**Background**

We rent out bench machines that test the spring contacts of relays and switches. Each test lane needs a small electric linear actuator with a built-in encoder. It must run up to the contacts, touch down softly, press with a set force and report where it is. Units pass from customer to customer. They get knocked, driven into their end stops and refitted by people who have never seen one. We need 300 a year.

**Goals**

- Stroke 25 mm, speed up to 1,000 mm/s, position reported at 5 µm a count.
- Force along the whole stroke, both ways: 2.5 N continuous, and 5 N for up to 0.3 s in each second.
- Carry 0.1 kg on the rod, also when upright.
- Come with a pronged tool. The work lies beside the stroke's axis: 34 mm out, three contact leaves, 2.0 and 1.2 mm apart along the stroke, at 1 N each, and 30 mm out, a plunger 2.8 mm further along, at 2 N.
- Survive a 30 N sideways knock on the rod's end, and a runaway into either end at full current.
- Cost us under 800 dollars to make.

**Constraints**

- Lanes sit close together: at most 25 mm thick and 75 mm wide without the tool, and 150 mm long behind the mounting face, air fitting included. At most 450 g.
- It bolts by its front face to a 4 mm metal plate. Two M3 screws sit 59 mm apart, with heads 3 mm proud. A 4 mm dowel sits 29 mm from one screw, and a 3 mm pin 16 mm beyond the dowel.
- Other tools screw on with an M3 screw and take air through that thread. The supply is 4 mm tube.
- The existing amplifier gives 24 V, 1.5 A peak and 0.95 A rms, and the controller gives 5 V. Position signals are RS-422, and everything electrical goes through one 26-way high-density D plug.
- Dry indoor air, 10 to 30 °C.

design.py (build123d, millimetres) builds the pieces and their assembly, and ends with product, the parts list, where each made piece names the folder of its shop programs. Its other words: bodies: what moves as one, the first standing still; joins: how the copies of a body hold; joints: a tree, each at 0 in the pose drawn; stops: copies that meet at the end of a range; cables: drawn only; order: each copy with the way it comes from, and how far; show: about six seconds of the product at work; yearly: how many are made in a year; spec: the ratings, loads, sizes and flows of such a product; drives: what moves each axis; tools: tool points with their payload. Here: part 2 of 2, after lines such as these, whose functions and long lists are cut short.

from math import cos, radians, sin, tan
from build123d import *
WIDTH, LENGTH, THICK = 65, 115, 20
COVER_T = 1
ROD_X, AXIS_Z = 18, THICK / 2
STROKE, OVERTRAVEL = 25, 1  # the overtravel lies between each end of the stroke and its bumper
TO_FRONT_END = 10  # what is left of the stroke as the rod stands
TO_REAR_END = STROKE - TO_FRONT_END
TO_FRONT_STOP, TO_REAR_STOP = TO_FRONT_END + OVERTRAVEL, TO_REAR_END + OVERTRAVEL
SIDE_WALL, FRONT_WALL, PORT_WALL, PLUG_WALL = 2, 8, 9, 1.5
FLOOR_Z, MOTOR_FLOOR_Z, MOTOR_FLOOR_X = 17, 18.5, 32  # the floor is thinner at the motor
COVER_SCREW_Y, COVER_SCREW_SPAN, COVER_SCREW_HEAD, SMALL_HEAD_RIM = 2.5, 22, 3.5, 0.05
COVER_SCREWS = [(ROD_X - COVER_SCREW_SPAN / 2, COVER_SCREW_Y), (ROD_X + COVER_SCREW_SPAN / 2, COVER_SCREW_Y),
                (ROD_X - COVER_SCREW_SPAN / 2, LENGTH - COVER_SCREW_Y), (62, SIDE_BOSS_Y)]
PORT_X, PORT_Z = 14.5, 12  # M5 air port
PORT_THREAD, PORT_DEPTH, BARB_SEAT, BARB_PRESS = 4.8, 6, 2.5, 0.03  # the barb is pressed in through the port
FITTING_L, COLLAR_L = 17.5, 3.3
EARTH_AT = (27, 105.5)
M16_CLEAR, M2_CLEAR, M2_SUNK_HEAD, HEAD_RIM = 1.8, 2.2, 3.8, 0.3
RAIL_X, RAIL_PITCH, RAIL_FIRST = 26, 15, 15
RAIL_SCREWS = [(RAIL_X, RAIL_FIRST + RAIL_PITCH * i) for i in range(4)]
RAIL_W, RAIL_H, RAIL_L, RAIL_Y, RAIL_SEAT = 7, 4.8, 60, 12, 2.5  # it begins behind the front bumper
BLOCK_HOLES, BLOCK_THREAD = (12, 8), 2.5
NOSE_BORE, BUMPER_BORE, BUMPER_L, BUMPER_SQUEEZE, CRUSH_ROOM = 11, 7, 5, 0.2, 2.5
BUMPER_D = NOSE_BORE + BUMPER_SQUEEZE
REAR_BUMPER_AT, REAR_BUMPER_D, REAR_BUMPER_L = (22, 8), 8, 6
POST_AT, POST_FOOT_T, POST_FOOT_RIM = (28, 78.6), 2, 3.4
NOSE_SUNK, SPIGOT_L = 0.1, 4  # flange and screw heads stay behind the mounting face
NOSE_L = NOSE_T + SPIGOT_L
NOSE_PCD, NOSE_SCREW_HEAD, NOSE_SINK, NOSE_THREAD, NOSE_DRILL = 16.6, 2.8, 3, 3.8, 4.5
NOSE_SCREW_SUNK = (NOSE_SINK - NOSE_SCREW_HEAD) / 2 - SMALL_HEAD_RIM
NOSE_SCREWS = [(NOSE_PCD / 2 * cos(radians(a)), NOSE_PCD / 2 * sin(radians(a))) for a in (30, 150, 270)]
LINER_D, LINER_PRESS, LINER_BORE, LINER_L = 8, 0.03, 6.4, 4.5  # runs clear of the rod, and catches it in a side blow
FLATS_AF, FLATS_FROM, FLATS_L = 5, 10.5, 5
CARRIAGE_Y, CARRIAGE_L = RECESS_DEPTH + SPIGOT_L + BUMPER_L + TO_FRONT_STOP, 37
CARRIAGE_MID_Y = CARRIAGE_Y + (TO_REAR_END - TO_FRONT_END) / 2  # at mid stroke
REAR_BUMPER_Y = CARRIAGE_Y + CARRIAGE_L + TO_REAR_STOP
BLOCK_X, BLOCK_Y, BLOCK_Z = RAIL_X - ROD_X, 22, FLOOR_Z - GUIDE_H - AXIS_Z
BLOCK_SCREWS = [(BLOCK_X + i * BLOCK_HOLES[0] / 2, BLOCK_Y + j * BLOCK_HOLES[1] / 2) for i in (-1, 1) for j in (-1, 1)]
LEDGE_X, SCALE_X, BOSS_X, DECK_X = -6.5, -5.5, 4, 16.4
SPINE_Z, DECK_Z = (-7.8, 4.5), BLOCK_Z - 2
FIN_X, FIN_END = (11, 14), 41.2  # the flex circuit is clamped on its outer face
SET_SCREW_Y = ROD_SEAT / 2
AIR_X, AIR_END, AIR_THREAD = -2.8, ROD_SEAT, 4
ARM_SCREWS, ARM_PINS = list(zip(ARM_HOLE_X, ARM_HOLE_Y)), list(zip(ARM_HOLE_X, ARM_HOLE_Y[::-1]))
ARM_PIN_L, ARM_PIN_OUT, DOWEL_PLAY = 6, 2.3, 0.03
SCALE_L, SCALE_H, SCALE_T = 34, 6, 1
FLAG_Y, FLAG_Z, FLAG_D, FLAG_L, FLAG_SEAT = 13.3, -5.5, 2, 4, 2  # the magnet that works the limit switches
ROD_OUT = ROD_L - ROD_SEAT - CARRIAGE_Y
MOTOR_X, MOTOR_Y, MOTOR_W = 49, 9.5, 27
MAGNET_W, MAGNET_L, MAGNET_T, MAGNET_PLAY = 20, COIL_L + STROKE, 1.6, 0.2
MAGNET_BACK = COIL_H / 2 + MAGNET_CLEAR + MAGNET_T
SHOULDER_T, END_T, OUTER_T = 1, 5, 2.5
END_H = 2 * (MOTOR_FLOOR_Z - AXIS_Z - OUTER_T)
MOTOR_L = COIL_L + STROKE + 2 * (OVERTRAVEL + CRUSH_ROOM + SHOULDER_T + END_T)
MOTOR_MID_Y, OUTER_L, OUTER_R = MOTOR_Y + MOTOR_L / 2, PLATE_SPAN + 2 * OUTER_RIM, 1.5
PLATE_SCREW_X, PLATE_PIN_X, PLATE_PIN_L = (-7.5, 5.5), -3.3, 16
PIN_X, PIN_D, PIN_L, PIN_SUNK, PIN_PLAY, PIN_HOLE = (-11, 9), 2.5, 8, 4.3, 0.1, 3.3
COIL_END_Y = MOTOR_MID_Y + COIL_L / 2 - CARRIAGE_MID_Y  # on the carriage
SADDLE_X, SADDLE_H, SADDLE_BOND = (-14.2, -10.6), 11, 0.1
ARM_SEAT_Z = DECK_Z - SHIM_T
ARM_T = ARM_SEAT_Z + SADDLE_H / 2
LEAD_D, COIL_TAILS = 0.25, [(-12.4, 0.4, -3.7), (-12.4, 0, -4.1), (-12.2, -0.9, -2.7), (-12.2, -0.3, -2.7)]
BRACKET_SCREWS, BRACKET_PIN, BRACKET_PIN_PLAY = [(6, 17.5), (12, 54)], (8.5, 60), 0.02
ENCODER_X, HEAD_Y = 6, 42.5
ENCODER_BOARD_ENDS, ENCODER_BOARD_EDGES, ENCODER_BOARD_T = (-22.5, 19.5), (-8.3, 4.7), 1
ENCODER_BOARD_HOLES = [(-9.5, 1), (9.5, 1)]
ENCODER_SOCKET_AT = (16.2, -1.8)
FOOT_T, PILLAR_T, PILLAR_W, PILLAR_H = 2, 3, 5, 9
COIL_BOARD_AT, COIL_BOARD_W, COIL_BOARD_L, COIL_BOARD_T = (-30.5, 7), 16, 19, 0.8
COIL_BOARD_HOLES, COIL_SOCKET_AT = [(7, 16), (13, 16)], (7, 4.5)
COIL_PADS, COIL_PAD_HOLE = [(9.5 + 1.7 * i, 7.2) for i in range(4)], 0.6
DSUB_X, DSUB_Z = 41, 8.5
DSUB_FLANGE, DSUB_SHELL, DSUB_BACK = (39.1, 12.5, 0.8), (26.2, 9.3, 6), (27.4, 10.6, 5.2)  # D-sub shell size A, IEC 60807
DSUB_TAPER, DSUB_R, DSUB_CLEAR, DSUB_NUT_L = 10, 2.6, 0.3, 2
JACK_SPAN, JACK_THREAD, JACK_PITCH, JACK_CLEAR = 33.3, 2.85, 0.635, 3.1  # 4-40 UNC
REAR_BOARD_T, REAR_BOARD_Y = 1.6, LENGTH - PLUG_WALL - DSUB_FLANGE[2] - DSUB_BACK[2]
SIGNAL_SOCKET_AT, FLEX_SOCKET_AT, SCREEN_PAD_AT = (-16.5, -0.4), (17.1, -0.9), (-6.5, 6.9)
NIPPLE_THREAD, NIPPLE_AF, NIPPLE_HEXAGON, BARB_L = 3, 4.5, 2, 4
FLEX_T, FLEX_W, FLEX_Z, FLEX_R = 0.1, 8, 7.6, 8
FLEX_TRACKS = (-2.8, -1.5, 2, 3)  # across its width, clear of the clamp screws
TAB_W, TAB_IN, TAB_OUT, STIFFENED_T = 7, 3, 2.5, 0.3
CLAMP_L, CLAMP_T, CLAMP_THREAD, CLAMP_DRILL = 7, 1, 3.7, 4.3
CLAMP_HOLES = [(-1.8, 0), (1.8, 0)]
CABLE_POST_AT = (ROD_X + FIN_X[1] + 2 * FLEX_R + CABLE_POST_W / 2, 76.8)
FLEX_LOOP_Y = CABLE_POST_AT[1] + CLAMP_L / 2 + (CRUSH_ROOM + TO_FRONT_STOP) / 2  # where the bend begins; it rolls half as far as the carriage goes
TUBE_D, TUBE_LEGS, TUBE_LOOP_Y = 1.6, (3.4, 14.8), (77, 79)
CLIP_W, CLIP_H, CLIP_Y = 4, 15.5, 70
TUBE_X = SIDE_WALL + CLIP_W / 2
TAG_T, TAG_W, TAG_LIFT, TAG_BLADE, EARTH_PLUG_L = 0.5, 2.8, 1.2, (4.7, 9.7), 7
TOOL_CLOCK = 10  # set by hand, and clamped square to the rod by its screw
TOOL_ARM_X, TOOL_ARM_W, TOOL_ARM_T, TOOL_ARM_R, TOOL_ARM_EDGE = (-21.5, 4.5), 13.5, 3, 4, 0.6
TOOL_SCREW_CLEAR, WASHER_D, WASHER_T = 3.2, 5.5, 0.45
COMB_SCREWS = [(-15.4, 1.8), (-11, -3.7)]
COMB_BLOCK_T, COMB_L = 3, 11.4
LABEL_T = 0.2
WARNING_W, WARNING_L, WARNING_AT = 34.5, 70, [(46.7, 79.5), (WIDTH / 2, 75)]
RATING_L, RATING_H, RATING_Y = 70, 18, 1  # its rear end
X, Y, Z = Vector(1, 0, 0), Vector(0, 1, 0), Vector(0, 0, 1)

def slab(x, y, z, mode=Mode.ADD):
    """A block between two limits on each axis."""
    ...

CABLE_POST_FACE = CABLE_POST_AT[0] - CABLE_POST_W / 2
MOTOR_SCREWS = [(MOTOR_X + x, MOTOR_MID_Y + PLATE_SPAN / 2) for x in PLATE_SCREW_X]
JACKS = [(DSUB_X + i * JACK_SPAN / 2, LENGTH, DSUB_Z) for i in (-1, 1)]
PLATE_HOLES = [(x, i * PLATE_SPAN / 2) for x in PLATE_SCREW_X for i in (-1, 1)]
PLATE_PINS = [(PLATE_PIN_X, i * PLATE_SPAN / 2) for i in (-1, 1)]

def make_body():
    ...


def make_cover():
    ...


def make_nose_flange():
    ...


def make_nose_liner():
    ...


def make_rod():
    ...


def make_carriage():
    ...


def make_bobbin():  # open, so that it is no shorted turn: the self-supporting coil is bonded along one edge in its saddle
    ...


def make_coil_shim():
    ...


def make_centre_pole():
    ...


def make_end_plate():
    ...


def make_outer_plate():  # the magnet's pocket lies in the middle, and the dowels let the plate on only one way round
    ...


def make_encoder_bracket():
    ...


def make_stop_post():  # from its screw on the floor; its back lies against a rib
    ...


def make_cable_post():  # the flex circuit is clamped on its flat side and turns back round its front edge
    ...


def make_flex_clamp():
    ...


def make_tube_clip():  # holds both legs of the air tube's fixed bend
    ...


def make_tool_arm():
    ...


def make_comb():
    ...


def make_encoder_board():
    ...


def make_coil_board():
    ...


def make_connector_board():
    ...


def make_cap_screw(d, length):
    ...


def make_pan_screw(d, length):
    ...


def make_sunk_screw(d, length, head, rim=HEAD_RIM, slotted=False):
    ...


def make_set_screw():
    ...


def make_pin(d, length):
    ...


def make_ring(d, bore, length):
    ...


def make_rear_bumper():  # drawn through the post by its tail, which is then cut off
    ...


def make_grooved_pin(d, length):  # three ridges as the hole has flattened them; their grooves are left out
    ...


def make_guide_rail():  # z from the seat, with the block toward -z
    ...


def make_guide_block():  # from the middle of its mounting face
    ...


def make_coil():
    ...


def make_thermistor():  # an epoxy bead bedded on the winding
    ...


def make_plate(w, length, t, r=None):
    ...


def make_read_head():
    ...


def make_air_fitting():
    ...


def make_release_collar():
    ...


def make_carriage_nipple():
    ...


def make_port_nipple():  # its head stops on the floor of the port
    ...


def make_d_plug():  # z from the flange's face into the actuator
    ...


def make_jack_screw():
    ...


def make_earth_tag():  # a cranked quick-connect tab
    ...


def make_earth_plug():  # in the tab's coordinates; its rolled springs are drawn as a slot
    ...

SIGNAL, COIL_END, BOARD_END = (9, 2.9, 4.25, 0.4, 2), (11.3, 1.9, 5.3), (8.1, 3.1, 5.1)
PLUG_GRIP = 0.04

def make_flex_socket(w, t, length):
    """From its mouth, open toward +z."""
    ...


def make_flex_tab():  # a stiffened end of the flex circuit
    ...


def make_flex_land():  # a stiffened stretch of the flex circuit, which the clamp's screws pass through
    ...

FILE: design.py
def make_socket(w, t, length, wall, out):
    """Open toward +z, with a keyway in one long wall."""
    with BuildPart() as p:
        add(make_plate(w, t, length))
        slab((wall - w / 2, w / 2 - wall), (wall - t / 2, t / 2 - wall), (1, length), Mode.SUBTRACT)
        slab((-1, 1), (0, t), (length / 2, length), Mode.SUBTRACT)
    return p.part


def make_plug(w, t, length, wall, out):
    half = (w + PLUG_GRIP) / 2 - wall
    with BuildPart() as p:
        slab((-half, half), (wall - t / 2, t / 2 - wall), (1, length))
        slab((-w / 2, w / 2), (0.1 - t / 2, t / 2 - 0.1), (length + 0.1, length + out))
        slab((-1, 1), (wall - t / 2, t / 2 - 0.1), (length / 2, length + out))  # key
    return p.part


# ================================================================ places
STAND = Pos(0, 0, LABEL_T)


def place(x, y, z, way=Z, side=None):
    """A place in the body's coordinates, with the piece's z along way and its x along side."""
    return STAND * Plane((x, y, z), x_dir=side or (Y if abs(way.X) else X), z_dir=way).location


def point(x, y, z):
    return [x, y, z + LABEL_T]


def on(base, x, y, z, way=Z, side=None):
    return base * Plane((x, y, z), x_dir=side or (Y if abs(way.X) else X), z_dir=way).location


CARRIAGE = place(ROD_X, CARRIAGE_Y, AXIS_Z)
BOBBIN = place(MOTOR_X, CARRIAGE_Y + COIL_END_Y, AXIS_Z)
MOTOR = place(MOTOR_X, MOTOR_MID_Y, AXIS_Z)
OUTER_PLATES = [on(MOTOR, 0, 0, side * END_H / 2, side * Z) for side in (-1, 1)]
NOSE = place(ROD_X, NOSE_SUNK, AXIS_Z, Y)
ENCODER = place(ENCODER_X, HEAD_Y, AXIS_Z, X)
COIL_BOARD_PLACE = on(BOBBIN, *COIL_BOARD_AT, -SADDLE_H / 2, -Z)
FLEX_LANDS = [place(ROD_X + FIN_X[1], CARRIAGE_Y + FIN_END - CLAMP_L / 2, FLEX_Z, X), place(CABLE_POST_FACE, CABLE_POST_AT[1], FLEX_Z, -X)]
EARTH = place(*EARTH_AT, FLOOR_Z, -Z)
REAR_BOARD_PLACE = place(DSUB_X, REAR_BOARD_Y, DSUB_Z, -Y)
TOOL = place(ROD_X, -ROD_OUT, AXIS_Z, -Y) * Rot(0, 0, -TOOL_CLOCK)
FITTING = place(PORT_X, LENGTH, PORT_Z, Y)
ENCODER_SOCKET = on(ENCODER, ENCODER_SOCKET_AT[0] - 1.65, ENCODER_SOCKET_AT[1], ENCODER_BOARD_T + SIGNAL[1] / 2, X)
COIL_SOCKET = on(COIL_BOARD_PLACE, COIL_SOCKET_AT[0], COIL_SOCKET_AT[1] - 4.2, COIL_BOARD_T + COIL_END[1] / 2, -Y)
SIGNAL_SOCKET = on(REAR_BOARD_PLACE, *SIGNAL_SOCKET_AT, REAR_BOARD_T, Z, Y)
FLEX_SOCKET = on(REAR_BOARD_PLACE, *FLEX_SOCKET_AT, REAR_BOARD_T + BOARD_END[2], Z, Y)

if __name__ == "__main__":
    outer_plate, end_plate, magnet = make_outer_plate(), make_end_plate(), make_plate(MAGNET_W, MAGNET_L, MAGNET_T)
    warning, flex_tab, flex_land, flex_clamp = make_plate(WARNING_W, WARNING_L, LABEL_T, 1), make_flex_tab(), make_flex_land(), make_flex_clamp()
    cap_4, cap_5, cap_6 = make_cap_screw(2, 4), make_cap_screw(2, 5), make_cap_screw(2, 6)
    pan_3, pan_4, clamp_screw = make_pan_screw(2, 3), make_pan_screw(2, 4), make_pan_screw(1.6, 4)
    arm_pin, plate_pin = make_pin(2, ARM_PIN_L), make_pin(2, PLATE_PIN_L)
    sunk_5, sunk_8 = make_sunk_screw(2, 5, M2_SUNK_HEAD), make_sunk_screw(2, 8, M2_SUNK_HEAD)
    cover_screw, nose_screw = make_sunk_screw(2, 4, COVER_SCREW_HEAD, SMALL_HEAD_RIM), make_sunk_screw(1.6, 5, NOSE_SCREW_HEAD, SMALL_HEAD_RIM, slotted=True)
    motor_pin, jack_screw, signal_socket, signal_plug = make_grooved_pin(PIN_D, PIN_L), make_jack_screw(), make_socket(*SIGNAL), make_plug(*SIGNAL)
    assembly = Compound(children=[
        STAND * make_body(),  # Body-1
        STAND * make_cover(),  # Cover-1
        *[place(x, y, 0, -Z) * cover_screw for x, y in COVER_SCREWS],  # Cover screw
        NOSE * make_nose_flange(),  # Nose flange-1
        on(NOSE, 0, 0, NOSE_L - LINER_L) * make_nose_liner(),  # Nose liner-1
        *[on(NOSE, x, y, NOSE_SCREW_SUNK, -Z) * nose_screw for x, y in NOSE_SCREWS],  # Nose screw
        on(NOSE, 0, 0, NOSE_L) * make_ring(BUMPER_D, BUMPER_BORE, BUMPER_L),  # Bumper-1
        place(REAR_BUMPER_AT[0], REAR_BUMPER_Y, REAR_BUMPER_AT[1], Y) * make_rear_bumper(),  # Rear bumper-1
        place(*POST_AT, FLOOR_Z) * make_stop_post(),  # Stop post-1
        place(*POST_AT, FLOOR_Z - POST_FOOT_T, -Z) * sunk_5,  # Post screw-1
        place(RAIL_X, RAIL_Y, FLOOR_Z) * make_guide_rail(),  # Guide rail-1
        *[place(x, y, FLOOR_Z - RAIL_SEAT, -Z) * cap_5 for x, y in RAIL_SCREWS],  # Rail screw
        on(CARRIAGE, BLOCK_X, BLOCK_Y, BLOCK_Z) * make_guide_block(),  # Guide block-1
        CARRIAGE * make_carriage(),  # Carriage-1
        *[on(CARRIAGE, x, y, DECK_Z, -Z) * cap_4 for x, y in BLOCK_SCREWS],  # Block screw
        place(ROD_X, -ROD_OUT, AXIS_Z, Y) * make_rod(),  # Rod-1
        on(CARRIAGE, 0, SET_SCREW_Y, -FLATS_AF / 2 - 4, -Z) * make_set_screw(),  # Set screw-1
        on(CARRIAGE, SCALE_X, HEAD_Y - CARRIAGE_MID_Y, 0, -X) * make_plate(SCALE_L, SCALE_H, SCALE_T),  # Glass scale-1
        on(CARRIAGE, LEDGE_X + FLAG_SEAT, FLAG_Y, FLAG_Z, -X) * make_pin(FLAG_D, FLAG_L),  # Limit magnet-1
        on(CARRIAGE, AIR_X, CARRIAGE_L, 0, Y, Z) * make_carriage_nipple(),  # Carriage nipple-1
        *[on(CARRIAGE, x, y, DECK_Z - ARM_PIN_OUT) * arm_pin for x, y in ARM_PINS],  # Bobbin pin
        on(CARRIAGE, 0, 0, ARM_SEAT_Z) * make_coil_shim(),  # Coil shim-1
        BOBBIN * make_bobbin(),  # Bobbin-1
        BOBBIN * make_coil(),  # Coil-1
        BOBBIN * make_thermistor(),  # Thermistor-1
        *[on(CARRIAGE, x, y, ARM_SEAT_Z - ARM_T, -Z) * cap_6 for x, y in ARM_SCREWS],  # Bobbin screw
        MOTOR * make_centre_pole(),  # Centre pole-1
        *[on(MOTOR, 0, side * MOTOR_L / 2, 0, -side * Z) * end_plate for side in (-1, 1)],  # End plate
        *[on(MOTOR, x, y, -PLATE_PIN_L / 2) * plate_pin for x, y in PLATE_PINS],  # Plate pin
        *[on(MOTOR, 0, side * MOTOR_L / 2, 0, side * Y) * sunk_8 for side in (-1, 1)],  # Pole screw
        *[spot * outer_plate for spot in OUTER_PLATES],  # Outer plate
        *[on(MOTOR, 0, 0, side * MAGNET_BACK, -side * Z) * magnet for side in (-1, 1)],  # Magnet
        *[on(OUTER_PLATES[0], x, y, OUTER_T) * sunk_5 for x, y in PLATE_HOLES],  # Plate screw
        *[on(OUTER_PLATES[1], x, y, OUTER_T) * sunk_5 for x, y in PLATE_HOLES if y < 0],  # Plate screw
        *[place(x, y, THICK) * sunk_8 for x, y in MOTOR_SCREWS],  # Motor screw
        *[place(MOTOR_X + x, PIN_SUNK, AXIS_Z, Y) * motor_pin for x in PIN_X],  # Motor pin
        place(ENCODER_X, HEAD_Y, FLOOR_Z) * make_encoder_bracket(),  # Encoder bracket-1
        *[place(x, y, FLOOR_Z - FOOT_T, -Z) * sunk_5 for x, y in BRACKET_SCREWS],  # Bracket screw
        place(*BRACKET_PIN, THICK, -Z) * make_grooved_pin(2, 6),  # Bracket pin-1
        ENCODER * make_encoder_board(),  # Encoder board-1
        on(ENCODER, 0, 0, ENCODER_BOARD_T) * make_read_head(),  # Read head-1
        *[on(ENCODER, x, y, ENCODER_BOARD_T) * pan_4 for x, y in ENCODER_BOARD_HOLES],  # Board screw
        ENCODER_SOCKET * signal_socket,  # Encoder socket-1
        ENCODER_SOCKET * signal_plug,  # Signal plug-1
        COIL_BOARD_PLACE * make_coil_board(),  # Coil board-1
        *[on(COIL_BOARD_PLACE, x, y, COIL_BOARD_T) * pan_3 for x, y in COIL_BOARD_HOLES],  # Coil board screw
        COIL_SOCKET * make_flex_socket(*COIL_END),  # Coil socket-1
        COIL_SOCKET * flex_tab,  # Coil plug-1
        *[land * flex_land for land in FLEX_LANDS],  # Flex land
        *[on(land, 0, 0, STIFFENED_T) * flex_clamp for land in FLEX_LANDS],  # Flex clamp
        *[on(land, x, y, STIFFENED_T + CLAMP_T) * clamp_screw for land in FLEX_LANDS for x, y in CLAMP_HOLES],  # Clamp screw
        REAR_BOARD_PLACE * make_connector_board(),  # Connector board-1
        place(DSUB_X, LENGTH - PLUG_WALL, DSUB_Z, -Y) * make_d_plug(),  # D plug-1
        *[place(*spot, Y) * jack_screw for spot in JACKS],  # Jack screw
        SIGNAL_SOCKET * signal_socket,  # Signal socket-1
        SIGNAL_SOCKET * signal_plug,  # Signal plug-2
        FLEX_SOCKET * make_flex_socket(*BOARD_END),  # Flex socket-1
        FLEX_SOCKET * flex_tab,  # Flex plug-1
        EARTH * make_earth_tag(),  # Earth tag-1
        on(EARTH, 0, 0, TAG_T) * pan_3,  # Earth screw-1
        EARTH * make_earth_plug(),  # Earth plug-1
        place(*CABLE_POST_AT, MOTOR_FLOOR_Z, -Z) * make_cable_post(),  # Cable post-1
        place(*CABLE_POST_AT, THICK) * sunk_8,  # Cable post screw-1
        place(TUBE_X, CLIP_Y, FLOOR_Z, -Z) * make_tube_clip(),  # Tube clip-1
        place(PORT_X, LENGTH - PORT_DEPTH, PORT_Z, -Y) * make_port_nipple(),  # Port nipple-1
        FITTING * make_air_fitting(),  # Air fitting-1
        on(FITTING, 0, 0, FITTING_L) * make_release_collar(),  # Release collar-1
        TOOL * make_tool_arm(),  # Tool arm-1
        on(TOOL, 0, 0, TOOL_ARM_T) * make_comb(),  # Comb-1
        *[on(TOOL, x, y, TOOL_ARM_T + COMB_BLOCK_T) * sunk_8 for x, y in COMB_SCREWS],  # Comb screw
        on(TOOL, 0, 0, TOOL_ARM_T) * make_ring(WASHER_D, TOOL_SCREW_CLEAR, WASHER_T),  # Spring washer-1
        on(TOOL, 0, 0, TOOL_ARM_T + WASHER_T) * make_cap_screw(3, 10),  # Tool screw-1
        place(*WARNING_AT[0], THICK) * warning,  # Warning label-1
        place(*WARNING_AT[1], 0, -Z) * warning,  # Warning label-2
        place(0, RATING_Y + RATING_L / 2, (THICK + COVER_T) / 2, -X) * make_plate(RATING_L, RATING_H, LABEL_T, 0.5),  # Rating label-1
    ])


# ================================================================ product
def copies(name, count):
    return [f"{name}-{i + 1}" for i in range(count)]


def thread(male, d, pitch, start, end):
    return {"male": male, "d": d, "pitch": pitch, "from": list(start), "to": list(end)}


def made(folder, material, finish):
    return {"folder": folder, "material": material, "finish": finish}


def bought(name, material, finish, grams, **more):
    return {"bought": name, "material": material, "finish": finish, "grams": grams, **more}


def sunk(name, d, pitch, length, head, rim=HEAD_RIM):
    return bought(name, "stainless steel 304", "stainless steel", round(0.007 * d * d * length, 2), threads=[thread(True, d, pitch, (0, 0, (d - head) / 2 - rim), (0, 0, -length))])


def put(names, way, travel, **more):
    return {"put": [names] if isinstance(names, str) else names, "from": list(way), "travel": travel, **more}


def heading(body, x, y, z, way):
    return [body, point(x, y, z), list(way)]


def spot(base, x, y, z):
    """A point of a placed piece, in the body's coordinates."""
    return tuple((STAND.inverse() * base * Pos(x, y, z)).position)


def mouth(socket):
    """Where the encoder's lead leaves its plug."""
    return spot(socket, 0, 0, SIGNAL[2] + SIGNAL[4])


def flex_track(across):
    """One track of the flex circuit. It lies flat behind the coil's socket and is bent up, once and for good, into the carriage's clamp;
    from there it rolls on edge to the clamp on the cable post, and turns back round the post to the connector board."""
    (moving, front, _), (fixed, rear, _) = [spot(land, 0, 0, STIFFENED_T / 2) for land in FLEX_LANDS]
    tab, z = spot(COIL_SOCKET, across, 0, TAB_OUT), FLEX_Z + across
    rise, turn, back = front - across, rear - CLAMP_L / 2, 2 * CABLE_POST_AT[0] - fixed
    return [heading("carriage", *tab, Y), heading("carriage", moving - 1, rise, tab[2], X), heading("carriage", moving, rise, FLEX_Z - FLEX_W / 2, Z),
            heading("carriage", moving, front + CLAMP_L / 2, z, Y), heading("carriage", moving, FLEX_LOOP_Y - FLEX_R / 2, z, Y),
            heading("frame", fixed, FLEX_LOOP_Y + FLEX_R / 2, z, -Y), heading("frame", fixed, turn, z, -Y),
            heading("frame", CABLE_POST_AT[0], turn - (back - fixed) / 2, z, X), heading("frame", back, turn, z, Y),
            heading("frame", *spot(FLEX_SOCKET, across, 0, TAB_OUT), Y)]


def coil_lead(i):
    """From the thermistor or the winding, along the bobbin's groove, and from behind through a plated hole of the coil board."""
    return [heading("carriage", *spot(BOBBIN, *COIL_TAILS[i]), -X), heading("carriage", *spot(BOBBIN, SADDLE_X[0] - 0.3, COIL_TAILS[i][1], -3.6 - 0.2 * i), -X),
            heading("carriage", *spot(COIL_BOARD_PLACE, *COIL_PADS[i], 0), -Z), heading("carriage", *spot(COIL_BOARD_PLACE, *COIL_PADS[i], COIL_BOARD_T), -Z)]


def air_tube():
    """Pushed over both barbs; a rolling loop behind the carriage, and a fixed bend in the clip."""
    front, rear = CARRIAGE_Y + CARRIAGE_L + NIPPLE_HEXAGON, LENGTH - PORT_WALL
    (low, high), bend = TUBE_LEGS, CLIP_Y - CLIP_W / 2
    return [heading("carriage", ROD_X + AIR_X, front, AXIS_Z, Y), heading("carriage", ROD_X + AIR_X, TUBE_LOOP_Y[0], AXIS_Z, Y),
            heading("frame", TUBE_X, TUBE_LOOP_Y[1], low, -Y), heading("frame", TUBE_X, bend, low, -Y), heading("frame", TUBE_X, bend, high, Y),
            heading("frame", TUBE_X, rear - 24, high, Y), heading("frame", PORT_X, rear - BARB_L, PORT_Z, Y), heading("frame", PORT_X, rear, PORT_Z, Y)]


def encoder_lead():
    """Under the floor, over the air tube's loop and round the stop post."""
    return [heading("frame", *mouth(ENCODER_SOCKET), Y), heading("frame", 10, 77, 15, (0.2, 1, 0.1)), heading("frame", 15.5, 89, 14, (0.8, 1, -0.4)),
            heading("frame", *mouth(SIGNAL_SOCKET), Y)]


def earth_wire():
    """From its crimped plug on the tag to the screen's pad, where it is soldered before the connector board goes in."""
    x, y, z = spot(EARTH, 0, TAG_BLADE[0] + EARTH_PLUG_L, TAG_LIFT + TAG_T / 2)
    pad_x, pad_z = DSUB_X + SCREEN_PAD_AT[0], DSUB_Z + SCREEN_PAD_AT[1]
    return [heading("frame", x, y, z, -Y), heading("frame", (x + pad_x) / 2, y - (pad_x - x) / 2, pad_z, X), heading("frame", pad_x, y, pad_z, Y),
            heading("frame", pad_x, REAR_BOARD_Y - REAR_BOARD_T, pad_z, Y)]


CREEP = 4
GUIDE = "miniature linear guide, 7 mm rail 60 long with one ball block, 880 N"
AIR_FITTING = "straight push-in fitting M5 for 4 mm tube, with sealing washer"
ALUMINIUM, STEEL, NICKEL, FLEX = "aluminium 6061-T6", "mild steel S235", "nickel", "#c8872e plastic"

product = {
    "name": "Moving-coil linear actuator with encoder, 25 mm stroke",
    "yearly": 300,
    "pieces": {
        "Body": made("body", ALUMINIUM, NICKEL),
        "Cover": made("cover", "steel DC01", NICKEL),
        "Nose flange": made("nose_flange", ALUMINIUM, NICKEL),
        "Nose liner": made("nose_liner", "phosphor bronze", "bronze"),
        "Rod": made("rod", "stainless steel 303", "polished stainless steel"),
        "Carriage": made("carriage", ALUMINIUM, "anodised aluminium"),
        "Bobbin": made("bobbin", ALUMINIUM, "anodised aluminium"),
        "Coil shim": made("coil_shim", "stainless steel 304", "stainless steel"),
        "Centre pole": made("centre_pole", STEEL, NICKEL),
        "End plate": made("end_plate", STEEL, NICKEL),
        "Outer plate": made("outer_plate", STEEL, NICKEL),
        "Encoder bracket": made("encoder_bracket", ALUMINIUM, "anodised aluminium"),
        "Stop post": made("stop_post", ALUMINIUM, "aluminium"),
        "Cable post": made("cable_post", ALUMINIUM, "aluminium"),
        "Flex clamp": made("flex_clamp", "stainless steel 304", "stainless steel"),
        "Tube clip": made("tube_clip", "ABS", "black plastic"),
        "Tool arm": made("tool_arm", ALUMINIUM, "aluminium"),
        "Comb": made("comb", "stainless steel 420", "stainless steel"),
        "Encoder board": made("encoder_board", "FR4", "green plastic"),
        "Coil board": made("coil_board", "FR4", "green plastic"),
        "Connector board": made("connector_board", "FR4", "green plastic"),
        "Guide rail": bought(GUIDE, "stainless steel 420", "stainless steel", 13),
        "Guide block": bought(GUIDE, "stainless steel 420", "stainless steel", 10, threads=[
            thread(False, 2, 0.4, (x - BLOCK_X, y - BLOCK_Y, 0), (x - BLOCK_X, y - BLOCK_Y, BLOCK_THREAD)) for x, y in BLOCK_SCREWS]),
        # wound to order on a mandrel: six nested layers of 59 turns (1.36 high), which cross on the outboard edge, clear of the magnets;
        # baked in a die to its sizes within 0.03, and drawn as one solid
        "Coil": bought("voice coil winding, self-bonding copper wire 0.212 mm class 180, 354 turns, 10 ohm, 24 V 1.5 A peak", "copper", "copper", 6.9),
        # magnetised through its thickness; both turn their north faces to the coil
        "Magnet": bought("NdFeB block magnet N42SH 40 x 20 x 1.6, ground within 0.05, nickel plated", "NdFeB", NICKEL, 9.6),
        "Thermistor": bought("NTC thermistor bead 10 kohm", "epoxy", "black plastic", 0.005),
        "Glass scale": bought("reflective glass scale with index mark, 20 um pitch, 34 x 6 x 1", "glass", "chrome", 0.5),
        "Read head": bought("optical encoder read head 5 V, A, B and index, 5 um a count", "epoxy", "black plastic", 0.5),
        "Limit magnet": {"bought": "MAGNET 2x4"},  # its south face looks at the switches
        "Bumper": bought("polyurethane bumper ring 11.2 x 7 x 5, 70 Shore A", "TPU", "black rubber", 0.35),
        "Rear bumper": bought("polyurethane stem bumper, head 8 x 6, barbed stem 3 x 5, 80 Shore A", "TPU", "black rubber", 0.45),
        "Air fitting": bought(AIR_FITTING, "brass", "brass", 4, threads=[thread(True, 5, 0.8, (0, 0, 0), (0, 0, -3.5))]),
        "Release collar": bought(AIR_FITTING, "acetal (POM)", "#3040c0 plastic", 0.2),
        "Port nipple": bought("press-in barb nipple 2.5 for 1.6 mm tube", "brass", "brass", 0.25),
        "Carriage nipple": bought("barb nipple M3 for 1.6 mm tube, with sealing washer", "brass", "brass", 0.5, threads=[thread(True, 3, 0.5, (0, 0, 0), (0, 0, -3))]),
        "D plug": bought("D-sub HD26 plug, straight solder pins, 4-40 nuts, 3 A a pin", "steel", "zinc steel", 9, threads=[
            thread(False, JACK_THREAD, JACK_PITCH, (i * JACK_SPAN / 2, 0, 0), (i * JACK_SPAN / 2, 0, DSUB_FLANGE[2] + DSUB_NUT_L)) for i in (-1, 1)]),
        "Jack screw": bought("D-sub jack screw 4-40 UNC", "brass", NICKEL, 0.8, threads=[thread(True, JACK_THREAD, JACK_PITCH, (0, 0, 0), (0, 0, -4.5))]),
        "Encoder socket": bought("JST SH header 7-way, side entry", "PA6", "white plastic", 0.1),
        "Signal socket": bought("JST SH header 7-way, top entry", "PA6", "white plastic", 0.1),
        "Signal plug": bought("JST SH plug 7-way", "PA6", "white plastic", 0.1),
        "Coil socket": bought("Molex 200528 flex connector 6-way, 1 mm pitch, flip lock, 1 A a contact", "PA6", "black plastic", 0.15),
        "Flex socket": bought("TE 84982 flex connector 6-way, 1 mm pitch, top entry, 1 A a contact", "PA6", "white plastic", 0.15),
        # the flex circuit is etched to order; its stiffened stretches are drawn as pieces, and its tracks as cables
        "Coil plug": bought("contact tab of the polyimide flex circuit, coil end, 6-way", "polyimide", FLEX, 0.02),
        "Flex plug": bought("contact tab of the polyimide flex circuit, connector end, 6-way", "polyimide", FLEX, 0.02),

        "Flex land": bought("stiffened land of the polyimide flex circuit, 7 x 8 x 0.3", "polyimide", FLEX, 0.03),
        "Earth tag": bought("quick-connect tab 2.8 x 0.5 for M2, cranked", "brass", "brass", 0.15),
        "Earth plug": bought("crimp receptacle for a 2.8 x 0.5 tab", "brass", "brass", 0.15),
        "Warning label": bought("self-adhesive polyester label 34.5 x 70", "PET", "#d8d8dc plastic", 0.6),
        "Rating label": bought("self-adhesive polyester label 18 x 70", "PET", "#d8d8dc plastic", 0.3),
        # conical and serrated, drawn pressed flat and plain
        "Spring washer": bought("serrated safety washer S3, 5.5 x 3.2 x 0.45", "spring steel", "blackened steel", 0.05),
        "Cover screw": sunk("countersunk cross-recess screw M2x4, small head JCIS 10-70 type 3", 2, 0.4, 4, COVER_SCREW_HEAD, SMALL_HEAD_RIM),
        "Nose screw": sunk("slotted countersunk instrument screw M1.6x5, small head 2.8", 1.6, 0.35, 5, NOSE_SCREW_HEAD, SMALL_HEAD_RIM),
        **{name: sunk("countersunk cross-recess screw ISO 7046 M2x5", 2, 0.4, 5, M2_SUNK_HEAD) for name in ("Plate screw", "Bracket screw", "Post screw")},
        **{name: sunk("countersunk cross-recess screw ISO 7046 M2x8", 2, 0.4, 8, M2_SUNK_HEAD) for name in ("Pole screw", "Motor screw", "Cable post screw", "Comb screw")},
        "Rail screw": {"bought": "ISO4762 M2x5", "finish": "stainless steel"},
        "Bobbin screw": {"bought": "ISO4762 M2x6", "finish": "stainless steel"},
        "Block screw": {"bought": "ISO4762 M2x4", "finish": "stainless steel"},
        "Tool screw": {"bought": "ISO4762 M3x10", "finish": "stainless steel"},
        "Board screw": {"bought": "ISO7045 M2x4"},
        "Coil board screw": {"bought": "ISO7045 M2x3"},
        "Earth screw": {"bought": "ISO7045 M2x3"},
        "Clamp screw": {"bought": "ISO7045 M1.6x4"},
        "Bobbin pin": {"bought": "ISO2338 2x6"},
        "Plate pin": {"bought": "ISO2338 2x16"},
        "Set screw": {"bought": "ISO4026 M3x4"},
        "Motor pin": bought("half-length grooved pin DIN 1472 2.5x8", "steel", "steel", 0.3),
        "Bracket pin": bought("half-length grooved pin DIN 1472 2x6", "steel", "steel", 0.15),
    },
    "bodies": {
        "frame": ["Body-1"],
        "carriage": ["Carriage-1", "Guide block-1", *copies("Block screw", 4), "Rod-1", "Set screw-1", "Glass scale-1", "Limit magnet-1",
                     "Carriage nipple-1", *copies("Bobbin pin", 2), "Coil shim-1", "Bobbin-1", "Coil-1", "Thermistor-1", *copies("Bobbin screw", 2),
                     "Coil board-1", *copies("Coil board screw", 2), "Coil socket-1", "Coil plug-1", "Flex land-1", "Flex clamp-1", *copies("Clamp screw", 2),
                     "Tool arm-1", "Comb-1", *copies("Comb screw", 2), "Spring washer-1", "Tool screw-1"],
    },
    "joins": [
        ["Nose liner-1", "Nose flange-1", "press"], ["Bumper-1", "Body-1", "press"], ["Rear bumper-1", "Stop post-1", "snap"],
        ["Motor pin-1", "Body-1", "press"], ["Motor pin-2", "Body-1", "press"], ["Bracket pin-1", "Body-1", "press"],
        *[[pin, "Carriage-1", "press"] for pin in copies("Bobbin pin", 2)], ["Plate pin-1", "End plate-1", "press"], ["Plate pin-2", "End plate-2", "press"],
        ["Port nipple-1", "Body-1", "press"],  # with anaerobic sealant
        ["Magnet-1", "Outer plate-1", "glue"], ["Magnet-2", "Outer plate-2", "glue"],
        ["Coil-1", "Bobbin-1", "glue"],  # heat-cured epoxy, on a mandrel that takes its place from the arm's seat and dowel holes
        ["Thermistor-1", "Coil-1", "glue"], ["Tube clip-1", "Body-1", "glue"],
        ["Rod-1", "Carriage-1", "glue"],  # anaerobic compound, put on the rod to spare the air chamber, seals the seat; shoulder and set screw carry the load
        ["Glass scale-1", "Carriage-1", "glue"], ["Limit magnet-1", "Carriage-1", "glue"],
        ["Read head-1", "Encoder board-1", "solder"], ["Encoder socket-1", "Encoder board-1", "solder"], ["Coil socket-1", "Coil board-1", "solder"],
        ["D plug-1", "Connector board-1", "solder"], ["Signal socket-1", "Connector board-1", "solder"], ["Flex socket-1", "Connector board-1", "solder"],
        ["Signal plug-1", "Encoder socket-1", "press"], ["Signal plug-2", "Signal socket-1", "press"],
        ["Flex plug-1", "Flex socket-1", "press"], ["Earth plug-1", "Earth tag-1", "press"],
        ["Coil plug-1", "Coil socket-1", "press"],  # it latches
        ["Release collar-1", "Air fitting-1", "snap"], ["Warning label-1", "Body-1", "glue"], ["Warning label-2", "Cover-1", "glue"], ["Rating label-1", "Body-1", "glue"],
    ],
    "joints": [{"name": "stroke", "type": "slide", "on": "frame", "moves": "carriage", "at": point(RAIL_X, CARRIAGE_Y + BLOCK_Y, FLOOR_Z - RAIL_H + 1.4),
                "axis": [0, -1, 0], "range": [-TO_REAR_STOP, TO_FRONT_STOP]}],
    "stops": [{"joint": "stroke", "at": TO_FRONT_STOP, "between": ["Carriage-1", "Bumper-1"]},
              {"joint": "stroke", "at": -TO_REAR_STOP, "between": ["Carriage-1", "Rear bumper-1"]}],
    # The pole carries 0.24 mWb at each end (1.8 T), and less toward its middle. At any one current the force is the same within 13 % along
    # the stroke and both ways: 4.4 N/A at 0.65 A, and 4.1 N/A at 1.5 A, where the coil's own flux fills the iron; the controller's force
    # table holds that curve. At the weakest place 0.65 A gives 2.6 N and 1.5 A gives 5.3 N. Without power the rod is free.
    "drives": [{"joint": "stroke", "by": ["Magnet-1", "Coil-1"], "rated": 2.5, "peak": 5, "speed": 1000, "brake": False}],
    "tools": [{"on": "Rod-1", "at": point(ROD_X, -ROD_OUT, AXIS_Z), "payload_kg": 0.1}],  # an estimate: upright it leaves 1 N of the continuous force
    # Rails, both from the outside controller through the D plug; it limits and fuses them, and its stop button cuts the amplifier:
    #   24 V, 0.95 A rms and 1.5 A peak, from the servo amplifier: connector board, flex circuit (two contacts a lead), coil board, coil
    #   5 V, 0.15 A: connector board and its RS-422 drivers, seven-core lead, encoder board, read head and limit switches
    # Inputs of the controller:
    #   A, B and index: read head, seven-core lead, RS-422 drivers, a TVS array on each pair at the D plug
    #   front and rear limit: Hall switches, seven-core lead
    #   over-temperature: thermistor, coil board, flex circuit
    # Air: fitting, port, tube, carriage, hollow rod, M3 rod end; this tool needs none, and its solid screw shuts the passage.
    "cables": [
        # one flex circuit, 8 wide, with 18 um rolled copper on its neutral plane: 0.11 % strain in the loop; drawn as its four tracks
        *[{"d": FLEX_T, "finish": FLEX, "through": flex_track(across)} for across in FLEX_TRACKS],
        *[{"d": LEAD_D, "finish": "copper", "through": coil_lead(i)} for i in range(4)],
        {"d": 1.8, "finish": "grey rubber", "through": encoder_lead()},
        {"d": 0.8, "finish": "green plastic", "through": earth_wire()},
        {"d": TUBE_D, "finish": "#6f86c8 plastic", "through": air_tube()},
    ],
    # the screws in metal inside the cover, and the comb's two, go in with medium thread locker
    "order": [
        {"put": ["Body-1"]},
        put(["Guide rail-1", "Guide block-1"], -Z, 25),
        put(["Rail screw-1", "Rail screw-4"], -Z, 25),
        put("Rail screw-2", -Z, 25, aside={"Guide block-1": [0, 15, 0]}),
        put("Rail screw-3", -Z, 25, aside={"Guide block-1": [0, -16, 0]}),
        {"group": "rear stop", "steps": [{"put": ["Stop post-1"]}, put("Rear bumper-1", -Y, 10)]},
        put("@rear stop", -Z, 25), put("Post screw-1", -Z, 25), put("Tube clip-1", -Z, 25),
        put("Earth tag-1", -Z, 20), put("Earth screw-1", -Z, 25), put("Port nipple-1", Y, 15),
        put("Bracket pin-1", Z, 10),
        {"group": "encoder", "steps": [{"put": ["Encoder board-1"]}, put(["Read head-1", "Encoder socket-1"], X, 10),
                                       put("Encoder bracket-1", -X, 20), put(["Board screw-1", "Board screw-2"], X, 10)]},
        put("@encoder", -Z, 25), put(copies("Bracket screw", 2), -Z, 25),
        {"put": ["Signal plug-1"], "path": [[0, 5, 0], [0, 0, -20]]},
        # the flex circuit is clamped to carriage and cable post on the bench, and they go in together
        {"group": "slider", "steps": [{"put": ["Carriage-1"]}, put(copies("Bobbin pin", 2), -Z, 10), put(["Glass scale-1", "Limit magnet-1"], -X, 10),
                                      put("Carriage nipple-1", Y, 10), put("Flex land-1", X, 10), put("Flex clamp-1", X, 10), put(copies("Clamp screw", 2), X, 10)]},
        {"group": "flex anchor", "steps": [{"put": ["Cable post-1"]}, put("Flex land-2", -X, 10), put("Flex clamp-2", -X, 10),
                                           put(["Clamp screw-3", "Clamp screw-4"], -X, 10)]},
        put("@slider", -Z, 20), put("@flex anchor", -Z, 25), put(copies("Block screw", 4), -Z, 15), put("Cable post screw-1", Z, 10),
        put("Coil shim-1", -Z, 12),
        {"group": "floor magnet", "steps": [{"put": ["Outer plate-2"]}, put("Magnet-2", -Z, 10)]},
        {"group": "cover magnet", "steps": [{"put": ["Outer plate-1"]}, put("Magnet-1", Z, 10)]},
        # the four leads are soldered and potted on the bench, so the motor is tested and fitted as a unit with one socket
        {"group": "coil terminals", "steps": [{"put": ["Coil board-1"]}, put("Coil socket-1", -Z, 8)]},
        {"group": "winding", "steps": [{"put": ["Bobbin-1"]}, put("Coil-1", X, 10), put("Thermistor-1", Y, 10),
                                       put("@coil terminals", -Z, 10), put(copies("Coil board screw", 2), -Z, 10)]},
        {"group": "front end", "steps": [{"put": ["End plate-1"]}, put("Plate pin-1", Z, 20)]},
        {"group": "rear end", "steps": [{"put": ["End plate-2"]}, put("Plate pin-2", Z, 20)]},
        {"group": "motor", "steps": [{"put": ["Centre pole-1"]}, put("@front end", -Y, 10), put("Pole screw-1", -Y, 12), put("@winding", Y, 45),
                                     put("@rear end", Y, 10), put("Pole screw-2", Y, 12),
                                     put("@cover magnet", -Z, 10), put(copies("Plate screw", 4), -Z, 10),
                                     put("@floor magnet", Z, 10), put(["Plate screw-5", "Plate screw-6"], Z, 10)]},
        put("@motor", -Z, 25), put(copies("Motor pin", 2), -Y, 15), put(copies("Motor screw", 2), Z, 12), put(copies("Bobbin screw", 2), -Z, 12),
        put("Bumper-1", -Y, 15),
        {"group": "nose", "steps": [{"put": ["Nose flange-1"]}, put("Nose liner-1", Y, 10)]},
        put("@nose", -Y, 12), put("Rod-1", -Y, 30), put("Set screw-1", -Z, 12), put(copies("Nose screw", 3), -Y, 10),
        {"group": "connector", "steps": [{"put": ["Connector board-1"]}, put(["Signal socket-1", "Flex socket-1"], -Y, 10), put("D plug-1", Y, 10)]},
        {"put": ["@connector"], "path": [[0, -7, 0], [0, 0, -22]]}, put(copies("Jack screw", 2), Y, 10),
        {"put": ["Signal plug-2", "Flex plug-1"], "path": [[0, -6, 0], [0, 0, -20]]}, {"put": ["Earth plug-1"], "path": [[0, -5.2, 0], [0, 0, -20]]},
        {"put": ["Coil plug-1"], "path": [[0, 4, 0], [0, 0, -10]]},
        put("Cover-1", -Z, 10), put(copies("Cover screw", 4), -Z, 10),
        put(["Air fitting-1", "Release collar-1"], Y, 10),
        put("Warning label-1", Z, 5), put("Warning label-2", -Z, 5), put("Rating label-1", -X, 5),
        {"group": "tool", "steps": [{"put": ["Tool arm-1"]}, put("Comb-1", -Y, 10), put(copies("Comb screw", 2), -Y, 20)]},
        put("@tool", -Y, 10), put("Spring washer-1", -Y, 10), put("Tool screw-1", -Y, 15),
    ],
    "show": [*2 * [{"move": {"stroke": -TO_REAR_END}, "seconds": 0.8}, {"move": {"stroke": TO_FRONT_END - CREEP}, "seconds": 0.6},
                   {"move": {"stroke": TO_FRONT_END}, "seconds": 1.2, "steady": True}], {"move": {"stroke": 0}, "seconds": 0.6}],
    "spec": {"grams": 390, "volts": 24, "watts": 32, "mates": [["Rod-1", "M3"], ["Body-1", "M3"]],
             "work": [{"drive": "stroke", "by": "motor", "out": "stroke", "travel": STROKE, "newtons": 2.5, "rated": 5}],
             "loads": [{"on": "Tool arm-1", "newtons": 5, "way": [0, 1, 0]}]},
}
